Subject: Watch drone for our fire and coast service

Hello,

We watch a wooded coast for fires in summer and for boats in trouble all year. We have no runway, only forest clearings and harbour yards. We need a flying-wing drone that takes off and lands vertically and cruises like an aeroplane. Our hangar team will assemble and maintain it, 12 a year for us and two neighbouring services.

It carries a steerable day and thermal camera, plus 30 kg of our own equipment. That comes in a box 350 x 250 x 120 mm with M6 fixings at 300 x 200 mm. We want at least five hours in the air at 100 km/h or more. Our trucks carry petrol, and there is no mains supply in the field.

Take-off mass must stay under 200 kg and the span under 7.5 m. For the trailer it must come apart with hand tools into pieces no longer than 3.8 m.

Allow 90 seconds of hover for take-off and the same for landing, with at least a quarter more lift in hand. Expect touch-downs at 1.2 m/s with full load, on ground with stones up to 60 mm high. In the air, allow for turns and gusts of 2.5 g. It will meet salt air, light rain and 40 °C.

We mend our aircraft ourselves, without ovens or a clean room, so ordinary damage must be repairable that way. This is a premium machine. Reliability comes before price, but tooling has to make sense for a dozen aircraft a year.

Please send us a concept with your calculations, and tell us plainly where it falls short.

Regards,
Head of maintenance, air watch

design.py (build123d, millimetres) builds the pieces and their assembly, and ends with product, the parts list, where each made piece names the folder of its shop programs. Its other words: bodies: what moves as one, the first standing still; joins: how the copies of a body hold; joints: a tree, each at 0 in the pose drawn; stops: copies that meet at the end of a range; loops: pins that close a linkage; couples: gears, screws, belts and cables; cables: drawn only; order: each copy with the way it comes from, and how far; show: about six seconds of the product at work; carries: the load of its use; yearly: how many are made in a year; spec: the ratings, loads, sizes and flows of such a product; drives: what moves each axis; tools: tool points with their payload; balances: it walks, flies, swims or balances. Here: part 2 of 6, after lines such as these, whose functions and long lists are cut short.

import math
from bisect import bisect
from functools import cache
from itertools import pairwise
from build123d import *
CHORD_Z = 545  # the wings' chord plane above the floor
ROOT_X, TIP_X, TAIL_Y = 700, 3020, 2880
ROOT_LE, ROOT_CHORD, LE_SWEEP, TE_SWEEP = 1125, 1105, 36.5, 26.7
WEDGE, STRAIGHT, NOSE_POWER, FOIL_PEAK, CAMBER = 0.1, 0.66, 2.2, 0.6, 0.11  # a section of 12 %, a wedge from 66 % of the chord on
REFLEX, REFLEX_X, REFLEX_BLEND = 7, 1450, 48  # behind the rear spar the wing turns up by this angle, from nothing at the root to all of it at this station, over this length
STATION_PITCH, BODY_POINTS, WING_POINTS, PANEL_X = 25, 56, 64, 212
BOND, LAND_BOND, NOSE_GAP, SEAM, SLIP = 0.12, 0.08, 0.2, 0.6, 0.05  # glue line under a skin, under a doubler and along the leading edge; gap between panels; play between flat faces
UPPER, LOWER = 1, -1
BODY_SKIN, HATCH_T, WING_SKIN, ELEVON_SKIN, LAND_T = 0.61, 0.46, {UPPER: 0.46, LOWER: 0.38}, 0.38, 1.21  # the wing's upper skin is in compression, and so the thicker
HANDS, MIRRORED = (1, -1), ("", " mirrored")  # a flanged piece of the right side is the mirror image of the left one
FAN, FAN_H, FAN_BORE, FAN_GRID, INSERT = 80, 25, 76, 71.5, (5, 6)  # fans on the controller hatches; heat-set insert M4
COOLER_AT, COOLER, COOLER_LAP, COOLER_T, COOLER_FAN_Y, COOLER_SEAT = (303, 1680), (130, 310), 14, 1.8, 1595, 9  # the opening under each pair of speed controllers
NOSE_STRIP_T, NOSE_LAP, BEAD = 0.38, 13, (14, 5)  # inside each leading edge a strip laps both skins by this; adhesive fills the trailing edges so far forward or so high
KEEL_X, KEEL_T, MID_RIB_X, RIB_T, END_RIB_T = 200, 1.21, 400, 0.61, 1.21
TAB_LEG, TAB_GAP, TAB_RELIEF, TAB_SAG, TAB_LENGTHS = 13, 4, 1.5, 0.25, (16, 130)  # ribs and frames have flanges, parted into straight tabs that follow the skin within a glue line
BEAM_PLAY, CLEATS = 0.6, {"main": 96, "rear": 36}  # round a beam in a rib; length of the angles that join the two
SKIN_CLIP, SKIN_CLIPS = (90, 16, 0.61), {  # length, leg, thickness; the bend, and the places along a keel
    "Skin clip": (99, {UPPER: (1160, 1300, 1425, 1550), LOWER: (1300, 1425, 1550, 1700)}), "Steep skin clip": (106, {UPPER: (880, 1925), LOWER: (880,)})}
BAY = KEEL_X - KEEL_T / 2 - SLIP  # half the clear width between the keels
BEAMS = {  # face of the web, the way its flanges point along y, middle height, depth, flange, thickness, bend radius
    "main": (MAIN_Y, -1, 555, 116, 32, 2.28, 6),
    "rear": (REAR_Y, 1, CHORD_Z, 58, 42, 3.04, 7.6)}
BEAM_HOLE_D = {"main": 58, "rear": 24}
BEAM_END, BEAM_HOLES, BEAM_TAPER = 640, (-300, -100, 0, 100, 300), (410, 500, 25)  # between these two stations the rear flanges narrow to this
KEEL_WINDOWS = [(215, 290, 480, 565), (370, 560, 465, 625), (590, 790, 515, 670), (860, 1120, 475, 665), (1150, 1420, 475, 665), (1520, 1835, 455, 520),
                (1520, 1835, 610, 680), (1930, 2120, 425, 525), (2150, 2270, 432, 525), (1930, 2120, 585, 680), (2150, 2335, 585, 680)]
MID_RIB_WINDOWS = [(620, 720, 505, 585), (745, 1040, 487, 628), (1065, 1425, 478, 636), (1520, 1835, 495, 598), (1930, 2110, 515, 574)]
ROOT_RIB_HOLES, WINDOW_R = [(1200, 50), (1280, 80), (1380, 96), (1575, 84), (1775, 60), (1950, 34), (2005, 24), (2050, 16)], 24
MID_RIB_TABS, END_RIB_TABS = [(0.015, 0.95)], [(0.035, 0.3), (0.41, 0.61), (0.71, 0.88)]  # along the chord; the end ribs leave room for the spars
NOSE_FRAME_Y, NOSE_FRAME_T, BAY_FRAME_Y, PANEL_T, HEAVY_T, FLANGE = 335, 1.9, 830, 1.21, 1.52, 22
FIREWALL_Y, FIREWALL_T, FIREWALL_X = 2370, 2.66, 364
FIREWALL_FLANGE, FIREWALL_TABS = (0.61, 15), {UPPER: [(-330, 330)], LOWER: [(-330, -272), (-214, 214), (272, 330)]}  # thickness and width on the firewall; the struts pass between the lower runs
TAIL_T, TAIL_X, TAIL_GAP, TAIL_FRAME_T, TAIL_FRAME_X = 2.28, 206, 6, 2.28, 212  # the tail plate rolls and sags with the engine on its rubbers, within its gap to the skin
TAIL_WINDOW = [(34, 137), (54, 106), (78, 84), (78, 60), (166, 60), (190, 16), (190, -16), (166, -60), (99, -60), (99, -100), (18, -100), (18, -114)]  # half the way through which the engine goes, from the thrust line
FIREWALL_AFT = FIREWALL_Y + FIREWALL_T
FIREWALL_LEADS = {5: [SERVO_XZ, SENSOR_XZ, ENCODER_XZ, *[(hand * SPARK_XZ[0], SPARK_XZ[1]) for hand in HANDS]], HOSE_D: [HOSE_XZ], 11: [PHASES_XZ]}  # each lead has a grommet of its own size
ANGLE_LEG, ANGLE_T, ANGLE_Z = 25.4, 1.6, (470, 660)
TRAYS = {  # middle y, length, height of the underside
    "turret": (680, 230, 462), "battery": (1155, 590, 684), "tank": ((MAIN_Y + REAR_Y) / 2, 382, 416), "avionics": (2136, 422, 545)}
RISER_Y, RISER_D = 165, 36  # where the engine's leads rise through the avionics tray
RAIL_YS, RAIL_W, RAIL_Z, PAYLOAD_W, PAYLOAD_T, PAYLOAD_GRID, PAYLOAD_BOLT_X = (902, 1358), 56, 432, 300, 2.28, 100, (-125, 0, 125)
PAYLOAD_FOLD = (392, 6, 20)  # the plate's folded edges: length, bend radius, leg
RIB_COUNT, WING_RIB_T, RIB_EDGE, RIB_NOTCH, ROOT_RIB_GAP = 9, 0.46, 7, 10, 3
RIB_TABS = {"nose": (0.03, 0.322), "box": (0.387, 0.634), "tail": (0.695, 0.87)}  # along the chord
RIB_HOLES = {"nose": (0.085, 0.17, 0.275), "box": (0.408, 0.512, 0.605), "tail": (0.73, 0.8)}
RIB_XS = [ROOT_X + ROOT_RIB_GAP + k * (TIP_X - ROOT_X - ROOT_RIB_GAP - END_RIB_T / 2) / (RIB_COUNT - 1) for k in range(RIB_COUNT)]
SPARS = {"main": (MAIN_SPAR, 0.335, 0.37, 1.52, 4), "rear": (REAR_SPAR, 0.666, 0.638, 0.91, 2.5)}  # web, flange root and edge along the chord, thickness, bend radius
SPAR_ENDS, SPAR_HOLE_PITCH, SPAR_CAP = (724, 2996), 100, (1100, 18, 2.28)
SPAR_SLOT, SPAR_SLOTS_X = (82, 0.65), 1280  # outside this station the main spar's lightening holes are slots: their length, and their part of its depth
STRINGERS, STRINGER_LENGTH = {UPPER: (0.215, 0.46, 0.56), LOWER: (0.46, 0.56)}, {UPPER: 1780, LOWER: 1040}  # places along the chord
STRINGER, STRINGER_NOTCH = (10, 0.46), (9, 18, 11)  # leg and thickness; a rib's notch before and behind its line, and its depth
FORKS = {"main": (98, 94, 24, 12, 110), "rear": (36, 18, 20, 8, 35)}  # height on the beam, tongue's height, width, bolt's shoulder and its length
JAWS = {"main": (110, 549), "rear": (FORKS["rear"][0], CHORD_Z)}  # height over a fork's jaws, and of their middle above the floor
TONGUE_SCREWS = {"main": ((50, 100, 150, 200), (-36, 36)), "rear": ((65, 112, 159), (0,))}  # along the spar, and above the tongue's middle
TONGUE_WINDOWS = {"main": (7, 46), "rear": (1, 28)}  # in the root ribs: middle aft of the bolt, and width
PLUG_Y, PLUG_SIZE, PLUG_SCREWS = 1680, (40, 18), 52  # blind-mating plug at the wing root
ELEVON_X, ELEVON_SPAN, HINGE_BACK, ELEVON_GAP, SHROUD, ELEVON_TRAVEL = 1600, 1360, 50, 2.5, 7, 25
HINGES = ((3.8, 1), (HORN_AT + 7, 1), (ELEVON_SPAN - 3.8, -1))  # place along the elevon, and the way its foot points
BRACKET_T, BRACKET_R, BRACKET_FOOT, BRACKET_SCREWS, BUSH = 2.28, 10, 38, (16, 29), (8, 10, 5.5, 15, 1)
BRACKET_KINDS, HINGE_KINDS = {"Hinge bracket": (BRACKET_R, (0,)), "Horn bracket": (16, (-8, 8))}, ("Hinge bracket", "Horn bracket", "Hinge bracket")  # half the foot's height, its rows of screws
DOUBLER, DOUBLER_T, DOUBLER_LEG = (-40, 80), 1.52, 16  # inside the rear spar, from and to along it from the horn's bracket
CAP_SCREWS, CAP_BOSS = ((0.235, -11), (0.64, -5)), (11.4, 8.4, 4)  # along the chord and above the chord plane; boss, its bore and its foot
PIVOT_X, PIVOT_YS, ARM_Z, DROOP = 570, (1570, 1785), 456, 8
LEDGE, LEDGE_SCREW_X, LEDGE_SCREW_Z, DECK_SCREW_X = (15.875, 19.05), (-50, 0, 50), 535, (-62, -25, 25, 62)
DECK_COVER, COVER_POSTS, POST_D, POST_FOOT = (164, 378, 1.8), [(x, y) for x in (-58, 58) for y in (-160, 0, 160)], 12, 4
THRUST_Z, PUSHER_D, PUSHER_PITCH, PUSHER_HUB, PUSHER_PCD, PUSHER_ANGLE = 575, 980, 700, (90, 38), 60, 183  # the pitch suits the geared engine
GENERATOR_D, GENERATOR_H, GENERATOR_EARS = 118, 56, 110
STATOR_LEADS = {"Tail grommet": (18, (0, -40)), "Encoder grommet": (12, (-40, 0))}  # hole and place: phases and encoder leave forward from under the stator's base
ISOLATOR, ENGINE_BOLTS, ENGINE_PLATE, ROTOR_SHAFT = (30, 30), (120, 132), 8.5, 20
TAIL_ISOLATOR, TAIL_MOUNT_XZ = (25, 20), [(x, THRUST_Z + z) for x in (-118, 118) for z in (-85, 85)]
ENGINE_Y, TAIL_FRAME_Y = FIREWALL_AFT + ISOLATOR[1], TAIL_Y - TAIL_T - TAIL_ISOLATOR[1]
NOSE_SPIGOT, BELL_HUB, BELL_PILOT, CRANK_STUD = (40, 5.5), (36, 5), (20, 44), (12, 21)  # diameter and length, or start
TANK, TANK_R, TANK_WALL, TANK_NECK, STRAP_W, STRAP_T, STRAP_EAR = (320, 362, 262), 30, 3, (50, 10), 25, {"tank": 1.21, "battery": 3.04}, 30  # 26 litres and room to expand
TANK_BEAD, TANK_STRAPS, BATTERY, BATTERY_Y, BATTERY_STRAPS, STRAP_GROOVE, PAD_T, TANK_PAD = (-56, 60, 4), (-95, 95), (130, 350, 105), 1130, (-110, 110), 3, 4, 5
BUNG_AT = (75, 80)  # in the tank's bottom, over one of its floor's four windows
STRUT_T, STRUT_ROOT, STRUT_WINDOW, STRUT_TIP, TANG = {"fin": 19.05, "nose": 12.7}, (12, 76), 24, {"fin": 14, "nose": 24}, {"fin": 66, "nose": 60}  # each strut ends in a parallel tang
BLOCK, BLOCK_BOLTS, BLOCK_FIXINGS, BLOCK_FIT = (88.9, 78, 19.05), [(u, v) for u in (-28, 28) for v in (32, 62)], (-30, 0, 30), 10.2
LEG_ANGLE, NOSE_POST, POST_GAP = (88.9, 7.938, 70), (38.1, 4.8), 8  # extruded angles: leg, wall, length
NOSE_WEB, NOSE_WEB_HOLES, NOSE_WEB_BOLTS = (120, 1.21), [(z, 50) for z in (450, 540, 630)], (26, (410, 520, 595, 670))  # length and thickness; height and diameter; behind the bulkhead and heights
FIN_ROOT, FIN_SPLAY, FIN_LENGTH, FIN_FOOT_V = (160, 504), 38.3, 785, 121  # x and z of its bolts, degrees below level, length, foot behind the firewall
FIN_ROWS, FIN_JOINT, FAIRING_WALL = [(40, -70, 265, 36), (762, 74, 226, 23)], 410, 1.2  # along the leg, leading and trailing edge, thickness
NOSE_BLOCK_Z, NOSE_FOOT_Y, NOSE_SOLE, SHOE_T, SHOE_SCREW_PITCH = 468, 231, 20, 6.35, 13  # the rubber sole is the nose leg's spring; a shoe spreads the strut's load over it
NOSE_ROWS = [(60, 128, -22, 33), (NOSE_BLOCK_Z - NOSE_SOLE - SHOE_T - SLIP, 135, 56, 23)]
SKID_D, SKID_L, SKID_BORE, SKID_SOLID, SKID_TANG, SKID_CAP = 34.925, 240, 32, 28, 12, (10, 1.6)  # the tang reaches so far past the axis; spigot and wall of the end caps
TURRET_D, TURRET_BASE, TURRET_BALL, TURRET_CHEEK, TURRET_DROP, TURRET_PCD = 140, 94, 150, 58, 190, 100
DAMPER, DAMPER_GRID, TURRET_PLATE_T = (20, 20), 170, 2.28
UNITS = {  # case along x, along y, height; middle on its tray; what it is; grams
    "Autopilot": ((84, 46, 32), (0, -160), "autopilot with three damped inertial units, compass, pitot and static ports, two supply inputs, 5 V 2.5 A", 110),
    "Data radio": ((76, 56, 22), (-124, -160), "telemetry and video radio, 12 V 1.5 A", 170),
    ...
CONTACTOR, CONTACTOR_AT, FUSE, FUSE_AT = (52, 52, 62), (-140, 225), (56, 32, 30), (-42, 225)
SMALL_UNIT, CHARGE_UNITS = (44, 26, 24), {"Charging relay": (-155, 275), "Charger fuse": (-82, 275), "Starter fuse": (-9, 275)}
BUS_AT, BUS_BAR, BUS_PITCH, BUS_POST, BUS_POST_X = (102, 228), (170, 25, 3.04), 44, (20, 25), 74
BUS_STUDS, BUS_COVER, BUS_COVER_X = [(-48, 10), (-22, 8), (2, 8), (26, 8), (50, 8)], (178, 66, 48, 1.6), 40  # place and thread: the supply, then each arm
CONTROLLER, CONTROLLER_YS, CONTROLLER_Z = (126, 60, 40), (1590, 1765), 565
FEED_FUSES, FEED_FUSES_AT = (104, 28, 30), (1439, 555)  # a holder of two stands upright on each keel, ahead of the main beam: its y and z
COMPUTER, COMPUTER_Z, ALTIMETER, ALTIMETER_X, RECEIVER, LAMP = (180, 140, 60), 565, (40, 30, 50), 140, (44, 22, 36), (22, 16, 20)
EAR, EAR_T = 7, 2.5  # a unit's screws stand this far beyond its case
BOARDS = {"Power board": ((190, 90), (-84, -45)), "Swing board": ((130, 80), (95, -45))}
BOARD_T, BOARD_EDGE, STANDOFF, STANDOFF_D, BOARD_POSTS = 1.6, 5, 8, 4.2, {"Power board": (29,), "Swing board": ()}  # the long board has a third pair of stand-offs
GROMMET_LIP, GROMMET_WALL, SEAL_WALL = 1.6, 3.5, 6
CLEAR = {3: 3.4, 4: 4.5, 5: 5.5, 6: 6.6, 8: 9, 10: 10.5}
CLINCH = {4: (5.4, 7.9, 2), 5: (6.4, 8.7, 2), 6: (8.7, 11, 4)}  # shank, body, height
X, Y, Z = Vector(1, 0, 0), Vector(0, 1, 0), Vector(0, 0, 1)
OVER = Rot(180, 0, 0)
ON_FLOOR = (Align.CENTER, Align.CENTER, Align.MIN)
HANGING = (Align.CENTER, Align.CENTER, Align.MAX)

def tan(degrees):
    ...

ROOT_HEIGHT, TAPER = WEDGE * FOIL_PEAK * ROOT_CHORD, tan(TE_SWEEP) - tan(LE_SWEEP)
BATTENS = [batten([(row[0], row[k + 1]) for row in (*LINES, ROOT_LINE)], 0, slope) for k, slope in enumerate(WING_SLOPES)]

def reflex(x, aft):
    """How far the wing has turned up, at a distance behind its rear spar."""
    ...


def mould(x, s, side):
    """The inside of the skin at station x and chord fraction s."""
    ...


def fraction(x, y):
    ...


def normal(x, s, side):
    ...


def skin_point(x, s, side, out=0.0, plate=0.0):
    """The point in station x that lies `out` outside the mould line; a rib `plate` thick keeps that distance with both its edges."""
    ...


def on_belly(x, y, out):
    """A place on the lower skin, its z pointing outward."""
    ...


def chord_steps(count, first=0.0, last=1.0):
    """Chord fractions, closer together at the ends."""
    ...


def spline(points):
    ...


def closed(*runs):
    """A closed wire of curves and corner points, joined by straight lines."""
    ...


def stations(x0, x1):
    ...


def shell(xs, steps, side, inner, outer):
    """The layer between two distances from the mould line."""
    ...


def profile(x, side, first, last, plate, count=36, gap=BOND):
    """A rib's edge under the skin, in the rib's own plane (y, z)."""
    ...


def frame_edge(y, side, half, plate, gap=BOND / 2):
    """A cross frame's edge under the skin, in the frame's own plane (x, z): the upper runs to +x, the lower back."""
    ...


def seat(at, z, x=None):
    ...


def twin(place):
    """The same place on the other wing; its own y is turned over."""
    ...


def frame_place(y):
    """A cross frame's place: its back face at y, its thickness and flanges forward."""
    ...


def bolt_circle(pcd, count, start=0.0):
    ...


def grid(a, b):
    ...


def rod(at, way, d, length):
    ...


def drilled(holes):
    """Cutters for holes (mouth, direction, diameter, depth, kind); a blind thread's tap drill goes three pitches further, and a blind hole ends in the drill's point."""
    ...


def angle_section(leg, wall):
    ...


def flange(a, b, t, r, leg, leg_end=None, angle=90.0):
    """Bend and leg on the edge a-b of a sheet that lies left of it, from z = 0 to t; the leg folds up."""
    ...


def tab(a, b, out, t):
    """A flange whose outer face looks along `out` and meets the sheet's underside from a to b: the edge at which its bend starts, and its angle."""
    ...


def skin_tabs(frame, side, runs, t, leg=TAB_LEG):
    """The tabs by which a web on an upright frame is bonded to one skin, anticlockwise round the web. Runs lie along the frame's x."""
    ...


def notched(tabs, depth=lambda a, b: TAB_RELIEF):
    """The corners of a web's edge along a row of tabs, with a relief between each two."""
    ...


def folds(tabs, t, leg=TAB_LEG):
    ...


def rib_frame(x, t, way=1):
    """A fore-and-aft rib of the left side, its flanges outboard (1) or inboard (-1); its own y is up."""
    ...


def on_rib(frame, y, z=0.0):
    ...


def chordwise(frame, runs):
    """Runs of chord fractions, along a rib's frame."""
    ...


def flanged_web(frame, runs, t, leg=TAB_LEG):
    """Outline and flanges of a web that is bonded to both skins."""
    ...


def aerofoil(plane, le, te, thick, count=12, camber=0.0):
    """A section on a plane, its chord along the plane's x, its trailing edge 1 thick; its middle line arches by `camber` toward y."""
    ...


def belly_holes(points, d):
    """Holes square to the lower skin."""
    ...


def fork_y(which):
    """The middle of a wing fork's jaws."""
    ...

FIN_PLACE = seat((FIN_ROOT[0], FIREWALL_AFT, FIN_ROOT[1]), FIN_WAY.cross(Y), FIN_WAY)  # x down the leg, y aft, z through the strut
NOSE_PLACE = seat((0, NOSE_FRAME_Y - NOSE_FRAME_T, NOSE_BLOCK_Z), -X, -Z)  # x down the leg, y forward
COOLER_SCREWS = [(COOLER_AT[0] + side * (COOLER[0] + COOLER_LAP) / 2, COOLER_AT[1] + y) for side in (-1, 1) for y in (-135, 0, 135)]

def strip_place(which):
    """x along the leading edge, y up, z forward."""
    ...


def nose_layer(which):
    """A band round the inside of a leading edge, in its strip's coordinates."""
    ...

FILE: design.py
def strip_ends(which):
    frame = Plane(strip_place(which))
    return [frame.to_local_coords(mould(x, 0, UPPER)).X for x in ((6, ROOT_X - 10) if which == "body" else (ROOT_X + 12, TIP_X - 12))]


def make_nose_strip(which, hand):
    """Is bonded into the lower skin's leading edge, and gives the upper skin its lap."""
    layer, (start, end) = nose_layer(which), strip_ends(which)
    with BuildPart() as strip:
        add(layer)
        with Locations(((start + end) / 2, 0)):
            Box(end - start, CHORD_Z, ROOT_X, mode=Mode.INTERSECT)
        if hand < 0:
            mirror(about=Plane.XZ, mode=Mode.REPLACE)
    return strip.part


def make_edge_bead(first, last, hand):
    """The adhesive that joins the upper and the lower skin inside their trailing edge."""
    sections, count = [], math.ceil(2 * (last - first) / STATION_PITCH)
    for x in (first + (last - first) * k / count for k in range(count + 1)):
        chord, sweep = BATTENS[1](x) - BATTENS[0](x), math.hypot(1, BATTENS[1](x + 0.5) - BATTENS[1](x - 0.5))
        rise = (mould(x, 1 - BEAD[0] / chord, UPPER).Z - mould(x, 1 - BEAD[0] / chord, LOWER).Z) / (2 * BEAD[0])
        reach = 1 / math.hypot(1 / (BEAD[0] * sweep), rise / BEAD[1]) / chord
        sections.append(closed(*(skin_point(x, 1 - reach * part, side, -BOND / 2) for part, side in ((1, UPPER), (0.25, UPPER), (0.25, LOWER), (1, LOWER)))))
    with BuildPart() as bead:
        add(Solid.make_loft(sections))
        if hand < 0:
            mirror(about=Plane.YZ, mode=Mode.REPLACE)
    return bead.part


COOLER_STATIONS, COOLER_STEPS = stations(200, 400), chord_steps(20, 0.44, 0.76)
COOLER_FAN = on_belly(COOLER_AT[0], COOLER_FAN_Y, -COOLER_SEAT) * OVER  # z points inward


@cache
def cooler_outline(grow):
    with BuildSketch() as outline:
        with Locations(COOLER_AT):
            RectangleRounded(COOLER[0] + 2 * grow, COOLER[1] + 2 * grow, 20 + grow)
    return outline.sketch


def make_controller_land(hand):
    """The doubler round a controller hatch, which carries its clinch nuts."""
    layer, outside, inside = shell(COOLER_STATIONS, COOLER_STEPS, LOWER, -LAND_BOND - LAND_T, -LAND_BOND), cooler_outline(COOLER_LAP + 2), cooler_outline(0)
    with BuildPart() as land:
        add(layer)
        extrude(outside, CHORD_Z, dir=Z, mode=Mode.INTERSECT)
        extrude(inside, CHORD_Z, dir=Z, mode=Mode.SUBTRACT)
        add(drilled(belly_holes(COOLER_SCREWS, CLINCH[4][0])), mode=Mode.SUBTRACT)
        if hand < 0:
            mirror(about=Plane.YZ, mode=Mode.REPLACE)
    return land.part


def make_controller_hatch(hand):
    """Its fan blows outside air at the speed controllers; the air leaves by the slots at its aft end."""
    face, fan = BODY_SKIN + SLIP, Plane(COOLER_FAN)
    layer, below = shell(COOLER_STATIONS, COOLER_STEPS, LOWER, face, face + COOLER_T), shell(COOLER_STATIONS, COOLER_STEPS, LOWER, face + 0.8, 16)
    outline = cooler_outline(COOLER_LAP)
    with BuildPart() as hatch:
        with BuildSketch(fan):
            RectangleRounded(FAN + 2, FAN + 2, 5)
            Circle(FAN_BORE / 2, mode=Mode.SUBTRACT)
        extrude(amount=-COOLER_SEAT - 8)
        add(below, mode=Mode.SUBTRACT)
        add(layer)
        extrude(outline, CHORD_Z, dir=Z, mode=Mode.INTERSECT)
        with BuildSketch(fan):
            with GridLocations(0, 11, 1, 7):
                Rectangle(FAN_BORE, 9)
            Circle(FAN_BORE / 2 - 1, mode=Mode.INTERSECT)
        extrude(amount=-3 * COOLER_SEAT, mode=Mode.SUBTRACT)
        with BuildSketch():
            with Locations((COOLER_AT[0], COOLER_AT[1] + 95)):
                with GridLocations(0, 13, 1, 7):
                    SlotOverall(COOLER[0] - 30, 9)
        extrude(amount=CHORD_Z, mode=Mode.SUBTRACT)
        add([rod(fan.from_local_coords(at), -fan.z_dir, INSERT[0], INSERT[1] + 2) for at in grid(FAN_GRID, FAN_GRID)], mode=Mode.SUBTRACT)
        add(drilled(belly_holes(COOLER_SCREWS, CLEAR[4])), mode=Mode.SUBTRACT)
        if hand < 0:
            mirror(about=Plane.YZ, mode=Mode.REPLACE)
    return hatch.part


# ================================================================ Body frame
def unit_screws(size, at=(0, 0)):
    return [(at[0] + side * (size[0] / 2 + EAR), at[1]) for side in (-1, 1)]


def board_screws(name):
    (length, width), (x, y) = BOARDS[name]
    return [(x + a, y + side * (width / 2 - BOARD_EDGE)) for a in (BOARD_EDGE - length / 2, *BOARD_POSTS[name], length / 2 - BOARD_EDGE) for side in (-1, 1)]


CONTROLLER_SCREWS = [p for y in CONTROLLER_YS for p in unit_screws(CONTROLLER, (y, CONTROLLER_Z))]
FEED_FUSE_SCREWS = [(FEED_FUSES_AT[0], FEED_FUSES_AT[1] + along) for along, _ in unit_screws(FEED_FUSES)]


def rib_openings(frame, windows):
    """The windows of a fore-and-aft web in the centre body, and the ways of both beams through it."""
    with BuildSketch() as openings:
        for y0, y1, z0, z1 in windows:
            with Locations(on_rib(frame, (y0 + y1) / 2, (z0 + z1) / 2)):
                RectangleRounded(y1 - y0, z1 - z0, WINDOW_R)
        for y, way, z, depth, width, *_ in BEAMS.values():
            with Locations(on_rib(frame, y + way * width / 2, z)):
                Rectangle(width + 2 * BEAM_PLAY, depth + 2 * BEAM_PLAY)
    return openings.sketch


def make_keel():
    outline = Face(closed(profile(KEEL_X, UPPER, 0.004, 0.82, KEEL_T, 56), profile(KEEL_X, LOWER, 0.82, 0.004, KEEL_T, 56)))
    openings = rib_openings(rib_frame(KEEL_X, KEEL_T), KEEL_WINDOWS)
    with BuildPart() as keel:
        with BuildSketch():
            add(outline)
            with Locations((FIREWALL_Y - SLIP, CHORD_Z)):
                Rectangle(CHORD_Z, CHORD_Z, align=(Align.MIN, Align.CENTER), mode=Mode.SUBTRACT)
            add(openings, mode=Mode.SUBTRACT)
            with Locations(CONTROLLER_SCREWS + FEED_FUSE_SCREWS):
                Circle(CLINCH[4][0] / 2, mode=Mode.SUBTRACT)
        extrude(amount=KEEL_T)
    return keel.part


MID_RIB_FRAME, TIP_RIB_FRAME = rib_frame(MID_RIB_X, RIB_T), rib_frame(RIB_XS[-1], END_RIB_T, -1)
ROOT_RIB_FRAMES = {way: rib_frame(ROOT_X + way * ROOT_RIB_GAP, RIB_T, way) for way in (-1, 1)}  # the body's and the wing's

def make_mid_rib(hand):
    (outline, flanges), openings = flanged_web(MID_RIB_FRAME, chordwise(MID_RIB_FRAME, MID_RIB_TABS), RIB_T), rib_openings(MID_RIB_FRAME, MID_RIB_WINDOWS)
    with BuildPart() as rib:
        with BuildSketch():
            add(outline)
            add(openings, mode=Mode.SUBTRACT)
        extrude(amount=RIB_T)
        add(flanges)
        if hand < 0:
            mirror(about=Plane.XZ, mode=Mode.REPLACE)
    return rib.part


def make_root_rib(way, hand):
    """Closes the body (way -1) or the wing at their seam; the tongues and the plug pass through."""
    frame = ROOT_RIB_FRAMES[way]
    x, (outline, flanges) = frame.origin.X, flanged_web(frame, chordwise(frame, END_RIB_TABS), RIB_T)
    with BuildPart() as rib:
        with BuildSketch():
            add(outline)
            for y, d in ROOT_RIB_HOLES:
                with Locations(on_rib(frame, y, (mould(x, fraction(x, y), UPPER).Z + mould(x, fraction(x, y), LOWER).Z) / 2)):
                    Circle(d / 2, mode=Mode.SUBTRACT)
            for which, (aft, width) in TONGUE_WINDOWS.items():
                with Locations(on_rib(frame, fork_y(which) + aft, JAWS[which][1])):
                    RectangleRounded(width, FORKS[which][1] + 4, 2, mode=Mode.SUBTRACT)
            with Locations(on_rib(frame, PLUG_Y, CHORD_Z)):
                RectangleRounded(PLUG_SIZE[0] + 1, PLUG_SIZE[1] + 1, 2, mode=Mode.SUBTRACT)
                with GridLocations(PLUG_SCREWS, 0, 2, 1):
                    Circle(CLEAR[3] / 2, mode=Mode.SUBTRACT)
        extrude(amount=RIB_T)
        add(flanges)
        if hand < 0:
            mirror(about=Plane.XZ, mode=Mode.REPLACE)
    return rib.part


def fork_screws(which):
    """x and z of the screws through a fork and its beam; the lower row goes on into the swing deck's ledge."""
    rows = (LEDGE_SCREW_Z, 2 * BEAMS[which][2] - LEDGE_SCREW_Z) if which == "main" else (LEDGE_SCREW_Z,)
    return [(PIVOT_X + x, z) for z in rows for x in LEDGE_SCREW_X]


def beam_place(which):
    y, way, z, *_ = BEAMS[which]
    return seat((0, y, z), Y * way, X * -way)


def make_beam(which):
    """A carry-through channel from wing fork to wing fork."""
    _, _, z, depth, width, t, r = BEAMS[which]
    half = depth / 2 - r - t
    with BuildPart() as beam:
        with BuildSketch():
            Rectangle(2 * BEAM_END, 2 * half)
            with Locations([(x, 0) for x in BEAM_HOLES]):
                Circle(BEAM_HOLE_D[which] / 2, mode=Mode.SUBTRACT)
            with Locations([(hand * x, height - z) for x, height in fork_screws(which) for hand in HANDS]):
                Circle(CLEAR[6] / 2, mode=Mode.SUBTRACT)
        extrude(amount=t)
        for side in (1, -1):
            add(flange((side * BEAM_END, side * half), (-side * BEAM_END, side * half), t, r, width - r - t))
        if which == "rear":
            start, end, narrow = BEAM_TAPER
            with BuildSketch(Plane.XZ):
                Polygon((start, width), (end, narrow), (BEAM_END, narrow), (BEAM_END, width), align=None)
                mirror(about=Plane.YZ)
            extrude(amount=depth, both=True, mode=Mode.SUBTRACT)
    return beam.part


def block_fixings(which):
    """Where a leg block's three screws meet its frame, as x and z."""
    leg = Plane(FIN_PLACE if which == "fin" else NOSE_PLACE)
    return [((p := leg.from_local_coords((u, 0, -(STRUT_T[which] + BLOCK[2]) / 2))).X, p.Z) for u in BLOCK_FIXINGS]


def make_bulkhead(y, t, holes):
    """A cross frame between the keels, with a flange to each and tabs to both skins."""
    half, leg, frame = BAY - 2 * t, TAB_LEG + 2 * t, Plane(frame_place(y))
    lower, upper = (skin_tabs(frame, side, [(hand * 30, hand * (half - 8)) for hand in HANDS], t, leg) for side in (LOWER, UPPER))
    high, low = upper[0][0].Y - 16, lower[0][0].Y + 16
    with BuildPart() as bulkhead:
        with BuildSketch():
            add(Face(closed(*notched(lower), (half, low - 3), (half, high + 3), *notched(upper), (-half, high + 3), (-half, low - 3))))
            for x, z, d in holes:
                with Locations((x, z)):
                    Circle(d / 2, mode=Mode.SUBTRACT)
        extrude(amount=t, dir=Z)
        add(flange((half, low), (half, high), t, t, FLANGE) + flange((-half, high), (-half, low), t, t, FLANGE) + folds(lower + upper, t, leg))
    return bulkhead.part


def make_nose_bulkhead():
    return make_bulkhead(NOSE_FRAME_Y, NOSE_FRAME_T, [(x, z, BLOCK_FIT) for x, z in block_fixings("nose")] + [(-118, 530, 136), (118, 530, 136)])


def make_bay_bulkhead():
    return make_bulkhead(BAY_FRAME_Y, PANEL_T, [(x, COMPUTER_Z + z, 130) for x, z in grid(170, 156)] + [(x, z, CLINCH[4][0]) for x, z in unit_screws(COMPUTER, (0, COMPUTER_Z))])


def make_firewall():
    """Shuts the engine bay from skin to skin, out to the beads in the trailing edges; its rim is sealed with fireproof mastic."""
    y = FIREWALL_Y + FIREWALL_T / 2
    outline = Face(closed(frame_edge(y, UPPER, FIREWALL_X, FIREWALL_T), frame_edge(y, LOWER, FIREWALL_X, FIREWALL_T)))
    with BuildPart() as firewall:
        with BuildSketch():
            add(outline)
            for lead, places in FIREWALL_LEADS.items():
                with Locations(places):
                    Circle(lead / 2 + SEAL_WALL, mode=Mode.SUBTRACT)
            with Locations([(x, THRUST_Z + z) for x, z in grid(*ENGINE_BOLTS)]):
                Circle(CLEAR[8] / 2, mode=Mode.SUBTRACT)
            with Locations([(hand * x, z) for x, z in block_fixings("fin") for hand in HANDS]):
                Circle(BLOCK_FIT / 2, mode=Mode.SUBTRACT)
        extrude(amount=FIREWALL_T, dir=Z)
    return firewall.part


FLANGE_PLACE = seat((0, FIREWALL_AFT + SLIP, 0), Y, -X)


def make_firewall_flange(side):
    """A rim with tabs, bonded to the firewall's back and to one skin."""
    t, width = FIREWALL_FLANGE
    tabs = skin_tabs(Plane(FLANGE_PLACE), side, FIREWALL_TABS[side], t, width)
    inner = [p + Z.cross(b - a).normalized() * width for k, (a, b, _) in enumerate(tabs) for p in [a] * (k == 0) + [(a + b) / 2] + [b] * (k == len(tabs) - 1)]
    with BuildPart() as rim:
        extrude(Face(closed(*notched(tabs), *inner[::-1])), t, dir=Z)
        add(folds(tabs, t, width))
    return rim.part


def make_keel_angle(length=ANGLE_Z[1] - ANGLE_Z[0]):
    """Joins a keel to the firewall; shorter lengths are the cleats that join keels and mid ribs to the beams."""
    with BuildPart() as angle:
        extrude(angle_section(ANGLE_LEG, ANGLE_T), length)
    return angle.part


def make_bent_angle(length, leg, t, angle=90):
    """A stringer or a skin clip: one leg lies on z = 0 behind the x axis, the other is folded up by the angle."""
    back = 2 * t * tan(angle / 2)
    with BuildPart() as strip:
        with Locations((0, -back)):
            Box(length, leg - back, t, align=(Align.CENTER, Align.MAX, Align.MIN))
        add(flange((length / 2, -back), (-length / 2, -back), t, t, leg - back, angle=angle))
    return strip.part


def skin_clip_place(y, side, hand, angle):
    """On a keel's outer face, its heel along the skin and its leg a glue line under it."""
    x, (length, leg, _) = KEEL_X + KEEL_T / 2, SKIN_CLIP

    def height(out, along):
        return side * mould(x + out, fraction(x + out, y + along), side).Z
    slope = (height(0, length / 2) - height(0, -length / 2)) / length
    heel = min(height(out, along) - slope * along + out * tan(angle - 90) for out in (1.5, leg / 2, leg) for along in (-length / 2, 0, length / 2)) - BOND / 5
    return seat((hand * x, y, side * heel), X * hand, Vector(0, 1, side * slope) * (hand * side))


LEG_ANGLE_Z = block_fixings("fin")[1][1]
LEG_ANGLE_HOLES = [((x, 0, z), Y, BLOCK_FIT, LEG_ANGLE[1], "") for x, z in sorted({(BAY - x, side * (z - LEG_ANGLE_Z)) for x, z in block_fixings("fin") for side in (-1, 1)})]


def make_leg_angle():
    """Behind a rear leg's block: hands its moments to the firewall and the keel. The holes suit either side."""
    with BuildPart() as angle:
        extrude(angle_section(*LEG_ANGLE[:2]), LEG_ANGLE[2] / 2, both=True)
        add(drilled(LEG_ANGLE_HOLES), mode=Mode.SUBTRACT)
    return angle.part


POST_FOOT_Z, POST_HEAD_Z = (round(mould(0, fraction(0, NOSE_FRAME_Y), side).Z - side * POST_GAP) for side in (LOWER, UPPER))
NOSE_POST_HOLES = ([((x, 0, z - POST_FOOT_Z), Y, BLOCK_FIT, NOSE_POST[1], "") for x, z in block_fixings("nose")]
                   + [((0, NOSE_WEB_BOLTS[0], z - POST_FOOT_Z), X, CLEAR[5], NOSE_POST[1], "") for z in NOSE_WEB_BOLTS[1]])
NOSE_WEB_FRAME = Plane(seat((0, 0, 0), -X, -Y))


def make_nose_post():
    """Stiffens the bulkhead against the nose leg, whose foot stands ahead of it."""
    with BuildPart() as post:
        extrude(angle_section(*NOSE_POST), POST_HEAD_Z - POST_FOOT_Z)
        add(drilled(NOSE_POST_HOLES), mode=Mode.SUBTRACT)
    return post.part


def make_nose_web():
    """Is bolted and bonded to the post, and hands the leg's moment to both skins as shear along its flanges."""
    (length, t), frame = NOSE_WEB, NOSE_WEB_FRAME
    leg, front, back = TAB_LEG + 2 * t, -NOSE_FRAME_Y - 1, -NOSE_FRAME_Y - length
    lower, upper = (skin_tabs(frame, side, [(front, back + 6)], t, leg) for side in (LOWER, UPPER))
    high, low = upper[-1][1].Y - 8, lower[0][0].Y + 8
    with BuildPart() as web:
        with BuildSketch():
            add(Face(closed(*notched(lower), *notched(upper), (back, high + 2), (back, low - 2))))
            for z, d in NOSE_WEB_HOLES:
                with Locations(((back + front - NOSE_POST[0]) / 2, z)):
                    Circle(d / 2, mode=Mode.SUBTRACT)
            with Locations([(-NOSE_FRAME_Y - NOSE_WEB_BOLTS[0], z) for z in NOSE_WEB_BOLTS[1]]):
                Circle(CLEAR[5] / 2, mode=Mode.SUBTRACT)
        extrude(amount=t)
        add(folds([*lower, *upper, (Vector(back, high), Vector(back, low), 90)], t, leg))
    return web.part


def make_tail_plate():
    """Is clamped between the engine's nose and the generator, and hangs the two on the rear isolators."""
    y = TAIL_Y - TAIL_T / 2
    outline = Face(closed(frame_edge(y, UPPER, TAIL_X, TAIL_T, TAIL_GAP), frame_edge(y, LOWER, TAIL_X, TAIL_T, TAIL_GAP)))
    with BuildPart() as plate:
        with BuildSketch():
            add(outline)
            with Locations((0, THRUST_Z)):
                Circle(NOSE_SPIGOT[0] / 2 + 0.15, mode=Mode.SUBTRACT)
                with Locations(grid(GENERATOR_EARS, GENERATOR_EARS)):
                    Circle(CLEAR[6] / 2, mode=Mode.SUBTRACT)
                for hole, at in STATOR_LEADS.values():
                    with Locations(at):
                        Circle(hole / 2, mode=Mode.SUBTRACT)
            with Locations(TAIL_MOUNT_XZ):
                Circle(CLEAR[6] / 2, mode=Mode.SUBTRACT)
        extrude(amount=TAIL_T, dir=Z)
    return plate.part


def make_tail_frame():
    """Is bonded into the end of the skins by its flanges, and carries the rear isolators."""
    runs = [(hand * TAIL_WINDOW[0][0], hand * TAIL_FRAME_X) for hand in HANDS]
    outline, flanges = flanged_web(Plane(frame_place(TAIL_FRAME_Y)), runs, TAIL_FRAME_T, TAB_LEG + 2 * TAIL_FRAME_T)
    with BuildPart() as frame:
        with BuildSketch():
            add(outline)
            with Locations(TAIL_MOUNT_XZ):
                Circle(CLEAR[6] / 2, mode=Mode.SUBTRACT)
        extrude(amount=TAIL_FRAME_T, dir=Z)
        with BuildSketch() as window:
            Polygon(*[(hand * x, THRUST_Z + z) for hand in HANDS for x, z in TAIL_WINDOW[::-hand]], align=None)
            fillet(window.vertices(), 4)
        extrude(amount=TAIL_FRAME_T, mode=Mode.SUBTRACT)
        add(flanges)
    return frame.part


def make_tray(length, holes, t=PANEL_T):
    """A shelf between the keels, its four edges folded up; holes are (x, y, diameter)."""
    a, b, relief = BAY - 2 * t, length / 2 - 2 * t, 3
    with BuildPart() as tray:
        with BuildSketch():
            Rectangle(2 * a, 2 * b)
            for x, y, d in holes:
                with Locations((x, y)):
                    Circle(d / 2, mode=Mode.SUBTRACT)
        extrude(amount=t)
        for side in (1, -1):
            add(flange((side * a, side * (relief - b)), (side * a, side * (b - relief)), t, t, FLANGE - 2 * t))
            add(flange((side * (a - relief), side * b), (side * (relief - a), side * b), t, t, FLANGE - 2 * t))
    return tray.part


def strap_screws(width, ys):
    return [(side * (width / 2 + STRAP_EAR * 0.6), y) for y in ys for side in (-1, 1)]


BATTERY_SCREWS = strap_screws(2 * BATTERY[0], [BATTERY_Y - TRAYS["battery"][0] + y for y in BATTERY_STRAPS])
TANK_SCREWS = strap_screws(TANK[0] + 2 * TANK_PAD - SEAM, TANK_STRAPS)
BUS_SCREWS = [(BUS_AT[0] + side * BUS_COVER_X, BUS_AT[1]) for side in (-1, 1)]
BUS_POSTS = [(BUS_AT[0] + x, BUS_AT[1] + y) for x, y in grid(2 * BUS_POST_X, BUS_PITCH)]
POWER_SCREWS = unit_screws(CONTACTOR, CONTACTOR_AT) + unit_screws(FUSE, FUSE_AT) + [p for at in CHARGE_UNITS.values() for p in unit_screws(SMALL_UNIT, at)]
AVIONICS_SCREWS = [p for size, at, *_ in UNITS.values() for p in unit_screws(size, at)]
ALTIMETER_SCREWS = [(ALTIMETER_X + y, x) for x, y in unit_screws(ALTIMETER)]


def make_turret_shelf():
    return make_tray(TRAYS["turret"][1], [(0, 0, TURRET_D + 10), (-ALTIMETER_X, 0, 76)] + [(x, y, 56) for x, y in grid(290, 140)] + [(x, y, CLEAR[6]) for x, y in grid(DAMPER_GRID, DAMPER_GRID)] + [(x, y, CLINCH[4][0]) for x, y in ALTIMETER_SCREWS])


def make_battery_tray():
    return make_tray(TRAYS["battery"][1], [(x, y, CLINCH[5][0]) for x, y in BATTERY_SCREWS] + [(x, y, CLINCH[4][0]) for x, y in POWER_SCREWS + BUS_SCREWS]
                     + [(x, y, CLEAR[6]) for x, y in BUS_POSTS] + [(x, y, 132) for x in (-76, 76) for y in (-215, -25)] + [(x, 145, 90) for x in (-100, 0, 100)], HEAVY_T)


def make_tank_floor():
    return make_tray(TRAYS["tank"][1], [(x, y, CLINCH[5][0]) for x, y in TANK_SCREWS] + [(x, y, 128) for x, y in grid(2 * BUNG_AT[0], 2 * BUNG_AT[1])])


def make_avionics_tray():
    return make_tray(TRAYS["avionics"][1], [(x, y, CLINCH[4][0]) for x, y in AVIONICS_SCREWS] + [(x, y, STANDOFF_D) for name in BOARDS for x, y in board_screws(name)]
                     + [(x, -45, 66) for x in (-122, -46, 95)] + [(0, RISER_Y, RISER_D)]
                     + [(x + side * length / 4, y, min(width - 12, length / 2 - 10)) for (length, width, _), (x, y), *_ in UNITS.values() for side in (-1, 1)])


def make_payload_rail():
    return make_tray(RAIL_W, [(x, 0, CLINCH[6][0]) for x in PAYLOAD_BOLT_X], HEAVY_T)


RAIL_SPAN, PAYLOAD_Y = RAIL_YS[1] - RAIL_YS[0], sum(RAIL_YS) / 2


def make_payload_plate():
    """Carries the mission equipment, on a grid of M6 holes."""
    length, r, leg = PAYLOAD_FOLD
    half = PAYLOAD_W / 2 - r - PAYLOAD_T
    with BuildPart() as plate:
        with BuildSketch():
            RectangleRounded(2 * half, RAIL_SPAN + 28, 10)
            with Locations([(x, side * RAIL_SPAN / 2) for x in PAYLOAD_BOLT_X for side in (-1, 1)]):
                Circle(CLEAR[6] / 2, mode=Mode.SUBTRACT)
            with GridLocations(PAYLOAD_GRID, PAYLOAD_GRID, 3, 4):
                Circle(CLEAR[6] / 2, mode=Mode.SUBTRACT)
            with GridLocations(PAYLOAD_GRID, PAYLOAD_GRID, 2, 3):
                RectangleRounded(70, 70, 16, mode=Mode.SUBTRACT)
        extrude(amount=PAYLOAD_T)
        for side in (1, -1):
            add(flange((side * half, -side * length / 2), (side * half, side * length / 2), PAYLOAD_T, r, leg))
    return plate.part


def make_turret_plate():
    with BuildPart() as plate:
        with BuildSketch():
            RectangleRounded(DAMPER_GRID + 26, DAMPER_GRID + 26, 13)
            Circle(30, mode=Mode.SUBTRACT)
            with PolarLocations(DAMPER_GRID / 2 + 40, 4):
                Circle(58, mode=Mode.SUBTRACT)
            with Locations(grid(DAMPER_GRID, DAMPER_GRID)):
                Circle(CLEAR[6] / 2, mode=Mode.SUBTRACT)
            with Locations(bolt_circle(TURRET_PCD, 4, 45)):
                Circle(CLEAR[5] / 2, mode=Mode.SUBTRACT)
        extrude(amount=TURRET_PLATE_T)
    return plate.part


def make_strap(width, height, r, t):
    """A hat-shaped strap over both batteries or the tank; its ears stand on z = 0."""
    half = width / 2 + SEAM / 2
    with BuildPart() as strap:
        with BuildSketch(Plane.XZ) as section:
            Polygon((0, height), (half, height), (half, 0), (half + STRAP_EAR, 0), (half + STRAP_EAR, t), (half + t, t), (half + t, height + t), (0, height + t), align=None)
            for corner, radius in (((half, height), r), ((half + t, height + t), r + t), ((half, 0), 2 * t), ((half + t, t), t)):
                fillet(section.vertices().sort_by_distance(corner)[0], radius)
            mirror(about=Plane.YZ)
        extrude(amount=STRAP_W / 2, both=True)
        with Locations(strap_screws(width, [0])):
            Cylinder(CLEAR[5] / 2, 4 * t, mode=Mode.SUBTRACT)
    return strap.part


def make_battery_strap():
    return make_strap(2 * BATTERY[0], BATTERY[2] - STRAP_GROOVE + PAD_T, STRAP_T["battery"], STRAP_T["battery"])


def make_tank_strap():
    return make_strap(TANK[0] + 2 * TANK_PAD - SEAM, TANK[2] + TANK_PAD, TANK_R + TANK_PAD, STRAP_T["tank"])


@cache
def tank_form(wall):
    with BuildPart() as form:
        with Locations((0, 0, wall)):
            Box(*(size - 2 * wall for size in TANK), align=ON_FLOOR)
        fillet(form.edges(), TANK_R - wall)
        (width, length, height), (y, radius, depth) = TANK, TANK_BEAD
        out = radius - depth
        beads = [((-width, y, z), X) for z in (-out, height + out)] + [((side * (width / 2 + out), y, 0), Z) for side in (-1, 1)] + [((0, side * (length / 2 + out), 0), Z) for side in (-1, 1)]
        for at, way in beads:  # they keep the flat walls from warping
            add(rod(at, way, 2 * (radius + wall), 2 * width), mode=Mode.SUBTRACT)
    return form.part


def make_fuel_tank():
    outside, inside = tank_form(0), tank_form(TANK_WALL)
    with BuildPart() as tank:
        add(outside)
        add(inside, mode=Mode.SUBTRACT)
        with Locations(BUNG_AT):
            Cylinder(TANK_NECK[0] / 2, 4 * TANK_WALL, mode=Mode.SUBTRACT)
    return tank.part


def make_bus_cover():
    """A roof over both bars, on a wall that parts them; the lugs' sleeved barrels stand beside it."""
    length, width, height, wall = BUS_COVER
    with BuildPart() as cover:
        with BuildSketch(Plane.XY.offset(height - wall)):
            RectangleRounded(length, width, 3)
        extrude(amount=wall)
        Box(length, wall, height, align=ON_FLOOR)
        with Locations([(side * (length - wall) / 2, 0) for side in (-1, 1)]):
            Box(wall, width - 6, height, align=ON_FLOOR)
        with GridLocations(2 * BUS_COVER_X, 0, 2, 1):
            Cylinder(6, height, align=ON_FLOOR)
            Cylinder(CLEAR[4] / 2, height, align=ON_FLOOR, mode=Mode.SUBTRACT)
            with Locations((0, 0, POST_FOOT)):
                Cylinder(4.3, height, align=ON_FLOOR, mode=Mode.SUBTRACT)
    return cover.part


def make_bus_bar():
    with BuildPart() as bar:
        with BuildSketch():
            RectangleRounded(*BUS_BAR[:2], 3)
            for x, thread in [*BUS_STUDS, (-BUS_POST_X, 6), (BUS_POST_X, 6)]:
                with Locations((x, 0)):
                    Circle(CLEAR[thread] / 2, mode=Mode.SUBTRACT)
        extrude(amount=BUS_BAR[2])
    return bar.part


def make_board(name):
    (length, width), (x0, y0) = BOARDS[name]
    with BuildPart() as board:
        Box(length, width, BOARD_T, align=ON_FLOOR)
        with Locations([(x - x0, y - y0) for x, y in board_screws(name)]):
            Cylinder(1.6, BOARD_T, align=ON_FLOOR, mode=Mode.SUBTRACT)
    return board.part


# ================================================================ Legs
BLOCK_HOLES = [((u, v, 0), -Z, 8, BLOCK[2], "tap") for u, v in BLOCK_BOLTS] + [((u, 0, -BLOCK[2] / 2), Y, 10, 17, "blind tap") for u in BLOCK_FIXINGS] + [((0, v, 0), -Z, 22, BLOCK[2], "") for v in (37, 63)]
LEG_PLACES = [FIN_PLACE, twin(FIN_PLACE) * Rot(0, 0, 180), NOSE_PLACE]  # y away from the frame, z toward the strut's bolt heads
LEG_KINDS = ("fin", "fin", "nose")


def make_leg_block():
    with BuildPart() as block:
        Box(*BLOCK, align=(Align.CENTER, Align.MIN, Align.MAX))
        add(drilled(BLOCK_HOLES), mode=Mode.SUBTRACT)
    return block.part


STRUTS = {"fin": (FIN_LENGTH + SKID_TANG, FIN_FOOT_V), "nose": (NOSE_BLOCK_Z - NOSE_SOLE - SHOE_T, NOSE_FRAME_Y - NOSE_FRAME_T - NOSE_FOOT_Y)}  # length; the foot's distance from the frame
SHOE_SCREWS = [(STRUTS["nose"][1] + side * SHOE_SCREW_PITCH / 2, 0) for side in (-1, 1)]
SHOE_PLACE = NOSE_PLACE * seat((STRUTS["nose"][0], 0, 0), X, Y)  # x forward, z down
STRUT_HOLES = {which: [((u, v, t), -Z, CLEAR[8], t, "") for u, v in BLOCK_BOLTS] for which, t in STRUT_T.items()}
STRUT_HOLES["fin"] += [((FIN_LENGTH, FIN_FOOT_V, STRUT_T["fin"]), -Z, CLEAR[5], STRUT_T["fin"], "")]
STRUT_HOLES["nose"] += [((STRUTS["nose"][0], v, STRUT_T["nose"] / 2), -X, 5, 12, "blind tap") for v, _ in SHOE_SCREWS]


def strut_outline(which, grow=0.0):
    """Grown, it is the way that the strut takes into its fairing, without the hollow where the tang begins."""
    (length, foot), (a, b), half, tip = STRUTS[which], STRUT_ROOT, BLOCK[0] / 2, STRUT_TIP[which] / 2 + grow
    neck = length - TANG[which]
    return Face(closed((-half, a - grow), (half, a - grow), *[(neck, foot - tip)] * (not grow), (length + grow, foot - tip), (length + grow, foot + tip), (neck, foot + tip), (half, b + grow), (-half, b + grow)))


def strut_room(which):
    return Pos(0, 0, -STRUT_T[which] / 2 - 0.1) * Solid.extrude(strut_outline(which, 0.3), Z * (STRUT_T[which] + 0.2))


def make_strut(which):
    """The strut of a leg, at the rear also its spring: a tapered plate."""
    with BuildPart() as strut:
        with BuildSketch():
            add(strut_outline(which))
            with Locations((0, sum(STRUT_ROOT) / 2)):
                Circle(STRUT_WINDOW / 2, mode=Mode.SUBTRACT)
        extrude(amount=STRUT_T[which])
        add(drilled(STRUT_HOLES[which]), mode=Mode.SUBTRACT)
    return strut.part

def fairing(rows, first, last, wall=0.0):
    """A leg's streamlined body between two places along it, or the room inside its wall."""
    def section(u):
        le, te, thick = (a + (b - a) * (u - rows[0][0]) / (rows[1][0] - rows[0][0]) for a, b in zip(rows[0][1:], rows[1][1:]))
        way = math.copysign(wall, te - le)
        return aerofoil(Plane(origin=(u, 0, 0), x_dir=Y, z_dir=X), le + 1.5 * way, te - 10 * way, thick - 2.2 * wall)
    return Solid.make_loft([section(first), section(last)], True)


def belly(x0, x1, steps, place, out, top=CHORD_Z + 60):
    """All that lies above a part of the lower skin, in a leg's coordinates."""
    sections = [[skin_point(x, s, LOWER, BODY_SKIN + out) for s in steps] for x in stations(x0, x1)]
    return place.inverse() * Solid.make_loft([closed(spline(p), (p[0].X, p[-1].Y, top), (p[0].X, p[0].Y, top)) for p in sections])


def make_fin_root(hand):
    """The upper part of a rear leg's fin; the fin is in two parts to fit the printer"""
    outside, inside = fairing(FIN_ROWS, FIN_ROWS[0][0], FIN_JOINT), fairing(FIN_ROWS, FIN_ROWS[0][0] - 1, FIN_JOINT - 6, FAIRING_WALL)
    body = belly(150, 325, chord_steps(30, 0.7, 1), FIN_PLACE, 0.8)
    with BuildPart() as fin:
        add(outside)
        add([inside, strut_room("fin")], mode=Mode.SUBTRACT)
        add(body, mode=Mode.SUBTRACT)
        if hand < 0:
            mirror(about=Plane.YZ, mode=Mode.REPLACE)
    return fin.part


def make_fin_tip():
    outside, inside = fairing(FIN_ROWS, FIN_JOINT + SLIP, FIN_ROWS[1][0]), fairing(FIN_ROWS, FIN_JOINT + 6, FIN_ROWS[1][0] - 6, FAIRING_WALL)
    with BuildPart() as fin:
        add(outside)
        add([inside, strut_room("fin")], mode=Mode.SUBTRACT)
    return fin.part


SKID_PLACES = [FIN_PLACE * Pos(FIN_LENGTH, FIN_FOOT_V) * Rot(-90, 0, 0), twin(FIN_PLACE) * Pos(FIN_LENGTH, -FIN_FOOT_V) * Rot(-90, 0, 0)]  # x down the leg, z along the skid
SKID_END, SKID_SOCKET = (SKID_L - SKID_D) / 2, (STRUT_T["fin"] + 0.15, STRUT_TIP["fin"] + 0.15)
SKID_SEAT = 14.5  # the screw's head bears so far from the axis
SKID_HOLES = [((0, -SKID_D / 2, 0), Y, CLEAR[5], SKID_D / 2, ""), ((0, SKID_D / 2, 0), -Y, 5, SKID_D / 2 - 4, "tap")]
SKID_SCREWS = [place * seat((0, -SKID_SEAT, 0), -Y) for place in SKID_PLACES]


def make_skid():
    """A bar bored from both ends; the strut's tang is bonded and screwed into its solid middle."""
    with BuildPart() as skid:
        Cylinder(SKID_D / 2, 2 * SKID_END)
        add([rod(Z * (side * SKID_SOLID / 2), Z * side, SKID_BORE, SKID_END) for side in (-1, 1)], mode=Mode.SUBTRACT)
        Box(2 * SKID_D, *SKID_SOCKET, mode=Mode.SUBTRACT)
        add(drilled(SKID_HOLES) + [rod(Y * -SKID_SEAT, -Y, 10, SKID_D)], mode=Mode.SUBTRACT)
    return skid.part


def make_skid_cap():
    spigot, wall = SKID_CAP
    with BuildPart() as dome:
        Sphere(SKID_D / 2, arc_size1=0, align=ON_FLOOR)
        Cylinder(SKID_BORE / 2 - 0.1, spigot, align=HANGING)
        Sphere(SKID_BORE / 2 - 0.1 - wall, arc_size1=0, align=ON_FLOOR, mode=Mode.SUBTRACT)
        Cylinder(SKID_BORE / 2 - 0.1 - wall, spigot, align=HANGING, mode=Mode.SUBTRACT)
    return dome.part


def make_nose_fairing():
    (first, *_), (last, *_) = NOSE_ROWS
    outside, inside = fairing(NOSE_ROWS, first, last), fairing(NOSE_ROWS, first - 1, last - 6, FAIRING_WALL)
    body = belly(-50, 50, chord_steps(12, 0.05, 0.14), NOSE_PLACE, 0.8)
    with BuildPart() as blade:
        add(outside)
        add([inside, strut_room("nose")], mode=Mode.SUBTRACT)
        add(body, mode=Mode.SUBTRACT)
    return blade.part


def make_nose_shoe():
    _, le, te, thick = NOSE_ROWS[1]
    with BuildPart() as shoe:
        with BuildSketch():
            add(Face(aerofoil(Plane.XY, le, te, thick)))
            with Locations(SHOE_SCREWS):
                Circle(CLEAR[5] / 2, mode=Mode.SUBTRACT)
        extrude(amount=SHOE_T, dir=Z)
    return shoe.part


def make_nose_foot():
    """Of hard rubber, about 500 N/mm, bonded under the shoe and wider than it is high: it holds a touch-down at 1.4 m/s to 5 kN, at 4 MPa."""
    _, le, te, thick = NOSE_ROWS[1]
    sections = [aerofoil(Plane.XY.offset(NOSE_SOLE * part), le - 3 * part ** 4, te + 2 * part + 4 * part ** 4, thick - part - 2 * part ** 4) for part in (0, 0.3, 0.6, 0.85, 1)]
    with BuildPart() as foot:
        add(Solid.make_loft(sections))
        with BuildSketch():  # room for the screws' heads
            with Locations((STRUTS["nose"][1], 0)):
                SlotCenterToCenter(SHOE_SCREW_PITCH, 10)
        extrude(amount=3, mode=Mode.SUBTRACT)
    return foot.part


# ================================================================ Wings
def spar_way(which):
    """A spar's direction in plan."""
    return Vector(1, tan(LE_SWEEP) + SPARS[which][0] * TAPER, 0).normalized()


def web_y(which, x):
    return mould(x, SPARS[which][0], UPPER).Y


def spar_place(which):
    """x along the spar, z from the back of its web toward its flanges."""
    way = spar_way(which)
    return seat((ROOT_X, web_y(which, ROOT_X), BEAMS[which][2]), Z.cross(way) * -BEAMS[which][1], way)


def tongue_screws(which):
    """On the spar's web, whose y points down on the main spar and up on the rear one."""
    columns, rows = TONGUE_SCREWS[which]
    return [(along, BEAMS[which][2] - JAWS[which][1] + row) for along in columns for row in rows]


HINGE_WAY = spar_way("rear")
HINGE_AFT = Z.cross(HINGE_WAY)
HINGE_Z = CHORD_Z + reflex(TIP_X, HINGE_BACK / HINGE_AFT.Y)
HINGE_START = Vector(ELEVON_X, web_y("rear", ELEVON_X) + HINGE_BACK / HINGE_AFT.Y, HINGE_Z)
HINGE_PLACE = seat(HINGE_START, HINGE_WAY, HINGE_AFT)  # x aft, y up, z outward along the hinge
ELEVON_SLOPE = WEDGE * (HINGE_AFT.Y - HINGE_AFT.X * tan(TE_SWEEP))
ELEVON_RIG = math.degrees(math.atan(tan(REFLEX) / HINGE_AFT.Y))  # at neutral the elevon lies in the turned-up wing
ELEVON_PLACE = HINGE_PLACE * Rot(0, 0, ELEVON_RIG)
HINGE_ON_SPAR = Plane(spar_place("rear")).to_local_coords(HINGE_START)


def bracket_screws(kind):
    """Above the hinge, and along the foot."""
    return [(row, out) for row in BRACKET_KINDS[kind][1] for out in BRACKET_SCREWS]


BRACKET_BOLTS = [[(HINGE_ON_SPAR.X + along + way * out, HINGE_ON_SPAR.Y + row) for row, out in bracket_screws(kind)] for (along, way), kind in zip(HINGES, HINGE_KINDS)]


def channel(which, ends, t, r, inset=0.0, leg=None):
    """The web's outline and the flanges of a spar, or of a doubler that lies `inset` inside it."""
    _, s_root, s_edge, *_ = SPARS[which]
    frame, corners, flanges = Plane(spar_place(which) * Pos(0, 0, inset)), [], []
    for side in (UPPER, LOWER):
        a, b, c, d = (frame.to_local_coords(skin_point(x, s, side, -BOND)) for s in (s_root, s_edge) for x in SPAR_ENDS)
        up = math.copysign(1, a.Y)
        n = (b - a).cross(c - a).normalized()
        n *= math.copysign(1, n.Y) * up
        angle = math.degrees(math.acos(-n.Z))
        back = (r + t) * tan(angle / 2)
        edge = [Vector(u, (n.dot(a) - inset - n.X * u) / n.Y - up * back) for u in ends]
        legs, order = [(leg or c.Z) - back, (leg or d.Z) - back], slice(None, None, -int(up))
        corners += edge[order]
        flanges += flange(*edge[order], t, r, *legs[order], angle)
    return Face(closed(*corners)), flanges


def make_spar(which, hand):
    """A tapered channel whose flanges lie under the skins."""
    s_web, _, _, t, r = SPARS[which]
    frame = Plane(spar_place(which))
    web, flanges = channel(which, [(x - ROOT_X) / spar_way(which).X for x in SPAR_ENDS], t, r)
    ribs = [(x - ROOT_X) / spar_way(which).X for x in RIB_XS]
    with BuildPart() as spar:
        with BuildSketch():
            add(web)
            with Locations(tongue_screws(which)):
                Circle(CLEAR[6] / 2, mode=Mode.SUBTRACT)
            if which == "rear":
                with Locations(sum(BRACKET_BOLTS, [])):
                    Circle(CLEAR[4] / 2, mode=Mode.SUBTRACT)
            for start, end in list(zip(ribs, ribs[1:]))[1:] * (which == "main"):
                for u in ((start + end) / 2 + k * SPAR_HOLE_PITCH for k in (-1, 0, 1)):
                    top, bottom = (frame.to_local_coords(mould(ROOT_X + u * spar_way(which).X, s_web, side)).Y for side in (UPPER, LOWER))
                    with Locations((u, (top + bottom) / 2)):
                        if ROOT_X + u * spar_way(which).X > SPAR_SLOTS_X:
                            SlotOverall(SPAR_SLOT[0], round(SPAR_SLOT[1] * abs(top - bottom)), mode=Mode.SUBTRACT)
                        else:
                            Circle(round(abs(top - bottom) / 4), mode=Mode.SUBTRACT)
        extrude(amount=t, dir=Z)
        add(flanges)
        if hand < 0:
            mirror(about=Plane.XZ, mode=Mode.REPLACE)
    return spar.part


DOUBLER_INSET = SPARS["rear"][3] + SLIP


def make_hinge_doubler(hand):
    """A channel bonded inside the rear spar: it takes the horn's bracket, and the pushrod's force, out to the flanges and skins."""
    web, flanges = channel("rear", [HINGE_ON_SPAR.X + HINGES[1][0] + end for end in DOUBLER], DOUBLER_T, DOUBLER_T, DOUBLER_INSET, DOUBLER_LEG)
    with BuildPart() as doubler:
        with BuildSketch():
            add(web)
            with Locations(BRACKET_BOLTS[1]):
                Circle(CLEAR[4] / 2, mode=Mode.SUBTRACT)
        extrude(amount=DOUBLER_T, dir=Z)
        add(flanges)
        if hand < 0:
            mirror(about=Plane.XZ, mode=Mode.REPLACE)
    return doubler.part


def stringer_place(s, side):
    """Its flat leg lies on the inside of a skin, astride a straight line of the wing."""
    root, tip = (skin_point(x, s, side, -BOND) for x in SPAR_ENDS)
    along = (tip - root).normalized()
    inward = -normal(SPAR_ENDS[0], s, side)
    return seat(root + along * STRINGER_LENGTH[side] / 2, inward - along * inward.dot(along), along) * Pos(0, STRINGER[0] / 2)


def spar_cap_place():
    """Under the free edge of the main spar's upper flange."""
    _, s_root, s_edge, t, _ = SPARS["main"]
    a, b, c, d = (skin_point(x, s, UPPER, -BOND) for s in (s_root, s_edge) for x in SPAR_ENDS)
    return seat(c, (c - a).cross(b - a), d - c) * Pos(SPAR_CAP[0] / 2 + 20, SPAR_CAP[1] / 2 + 1, t + SLIP)


def make_spar_cap():
    """Keeps the flange from crippling where the wing's moment is greatest."""
    with BuildPart() as strip:
        Box(*SPAR_CAP, align=ON_FLOOR)
    return strip.part


def rib_holes(x, fractions):
    """Lightening holes, which also pass the wing's cables: y, z, diameter."""
    pairs = [(mould(x, s, UPPER), mould(x, s, LOWER)) for s in fractions]
    return [(a.Y, (a.Z + b.Z) / 2, min(round(a.Z - b.Z) - 4 * RIB_EDGE, round(BATTENS[1](x) - BATTENS[0](x)) // 14)) for a, b in pairs]


def spar_tab(frame, which, inside, way):
    """A rib's tab on the back of a spar's web, or on the inside of it; `way` is 1 at the rib's aft end."""
    x, (s, *_, t, _) = frame.origin.X, SPARS[which]
    y = web_y(which, x) - way * (inside * t + SLIP) / spar_way(which).X
    low, high = (mould(x, s, side).Z - side * RIB_NOTCH for side in (LOWER, UPPER))
    out = frame.to_local_coords(frame.origin + Z.cross(spar_way(which)) * way)
    return tab(*(Vector(y, low), Vector(y, high))[::way], out, WING_RIB_T)


def make_wing_rib(k, part, hand):
    """The nose, box or tail part of rib k, flanged to both skins and to the spars, and notched for the stringers."""
    x, t, frame = RIB_XS[k], WING_RIB_T, rib_frame(RIB_XS[k], WING_RIB_T)
    (first, last), before, behind, deep = *chordwise(frame, [RIB_TABS[part]]), *STRINGER_NOTCH
    edges, tabs = [], []
    for side, spar in ((LOWER, {"nose": ("main", False, 1), "box": ("rear", True, 1)}), (UPPER, {"box": ("main", True, -1), "tail": ("rear", False, -1)})):
        lines = [mould(x, s, side).Y for s in STRINGERS[side] if x < (stringer_place(s, side) * Pos(STRINGER_LENGTH[side] / 2, 0)).position.X]
        ends = [first, *(y + d for y in lines if first < y < last for d in (-before, behind)), last]
        row = skin_tabs(frame, side, zip(ends[::2], ends[1::2]), t)
        edges += notched(row, lambda a, b: deep if (b - a).length > behind else TAB_RELIEF)
        if part in spar:  # under the spar's flange the web steps in to the tab
            a, b, _ = end = spar_tab(frame, *spar[part])
            step = Y * (side * -1.0)
            edges += [Vector(edges[-1].X, a.Y) - step * 2, a - step * 2, b + step * 2] + [Vector(last if side == LOWER else first, b.Y) + step * 2]
            row.append(end)
        tabs += row
    with BuildPart() as rib:
        with BuildSketch():
            add(Face(closed(*edges)))
            for y, z, d in rib_holes(x, RIB_HOLES[part]):
                with Locations((y, z)):
                    Circle(d / 2, mode=Mode.SUBTRACT)
        extrude(amount=t, dir=Z)
        add(folds(tabs, t))
        if hand < 0:
            mirror(about=Plane.XZ, mode=Mode.REPLACE)
    return rib.part


LAMP_AT, RECEIVER_AT = (mould(TIP_X, 0.13, UPPER).Y, CHORD_Z + 5), (mould(TIP_X, 0.36, UPPER).Y, CHORD_Z + 4)
CAP_BOLTS = [(mould(TIP_X, s, UPPER).Y, CHORD_Z + z) for s, z in CAP_SCREWS]
TIP_SCREWS = unit_screws(LAMP, LAMP_AT) + unit_screws(RECEIVER, RECEIVER_AT) + CAP_BOLTS


def make_tip_rib(hand):
    frame = TIP_RIB_FRAME
    outline, flanges = flanged_web(frame, chordwise(frame, [*END_RIB_TABS[:2], (END_RIB_TABS[2][0], 0.78)]), END_RIB_T)
    with BuildPart() as rib:
        with BuildSketch():
            add(outline)
            for y, z, d in rib_holes(RIB_XS[-1], (0.5,)):
                with Locations(on_rib(frame, y, z)):
                    Circle(d / 2, mode=Mode.SUBTRACT)
            with Locations([on_rib(frame, *at) for at in TIP_SCREWS]):
                Circle(CLINCH[4][0] / 2, mode=Mode.SUBTRACT)
        extrude(amount=END_RIB_T, dir=Z)
        add(flanges)
        if hand < 0:
            mirror(about=Plane.XZ, mode=Mode.REPLACE)
    return rib.part
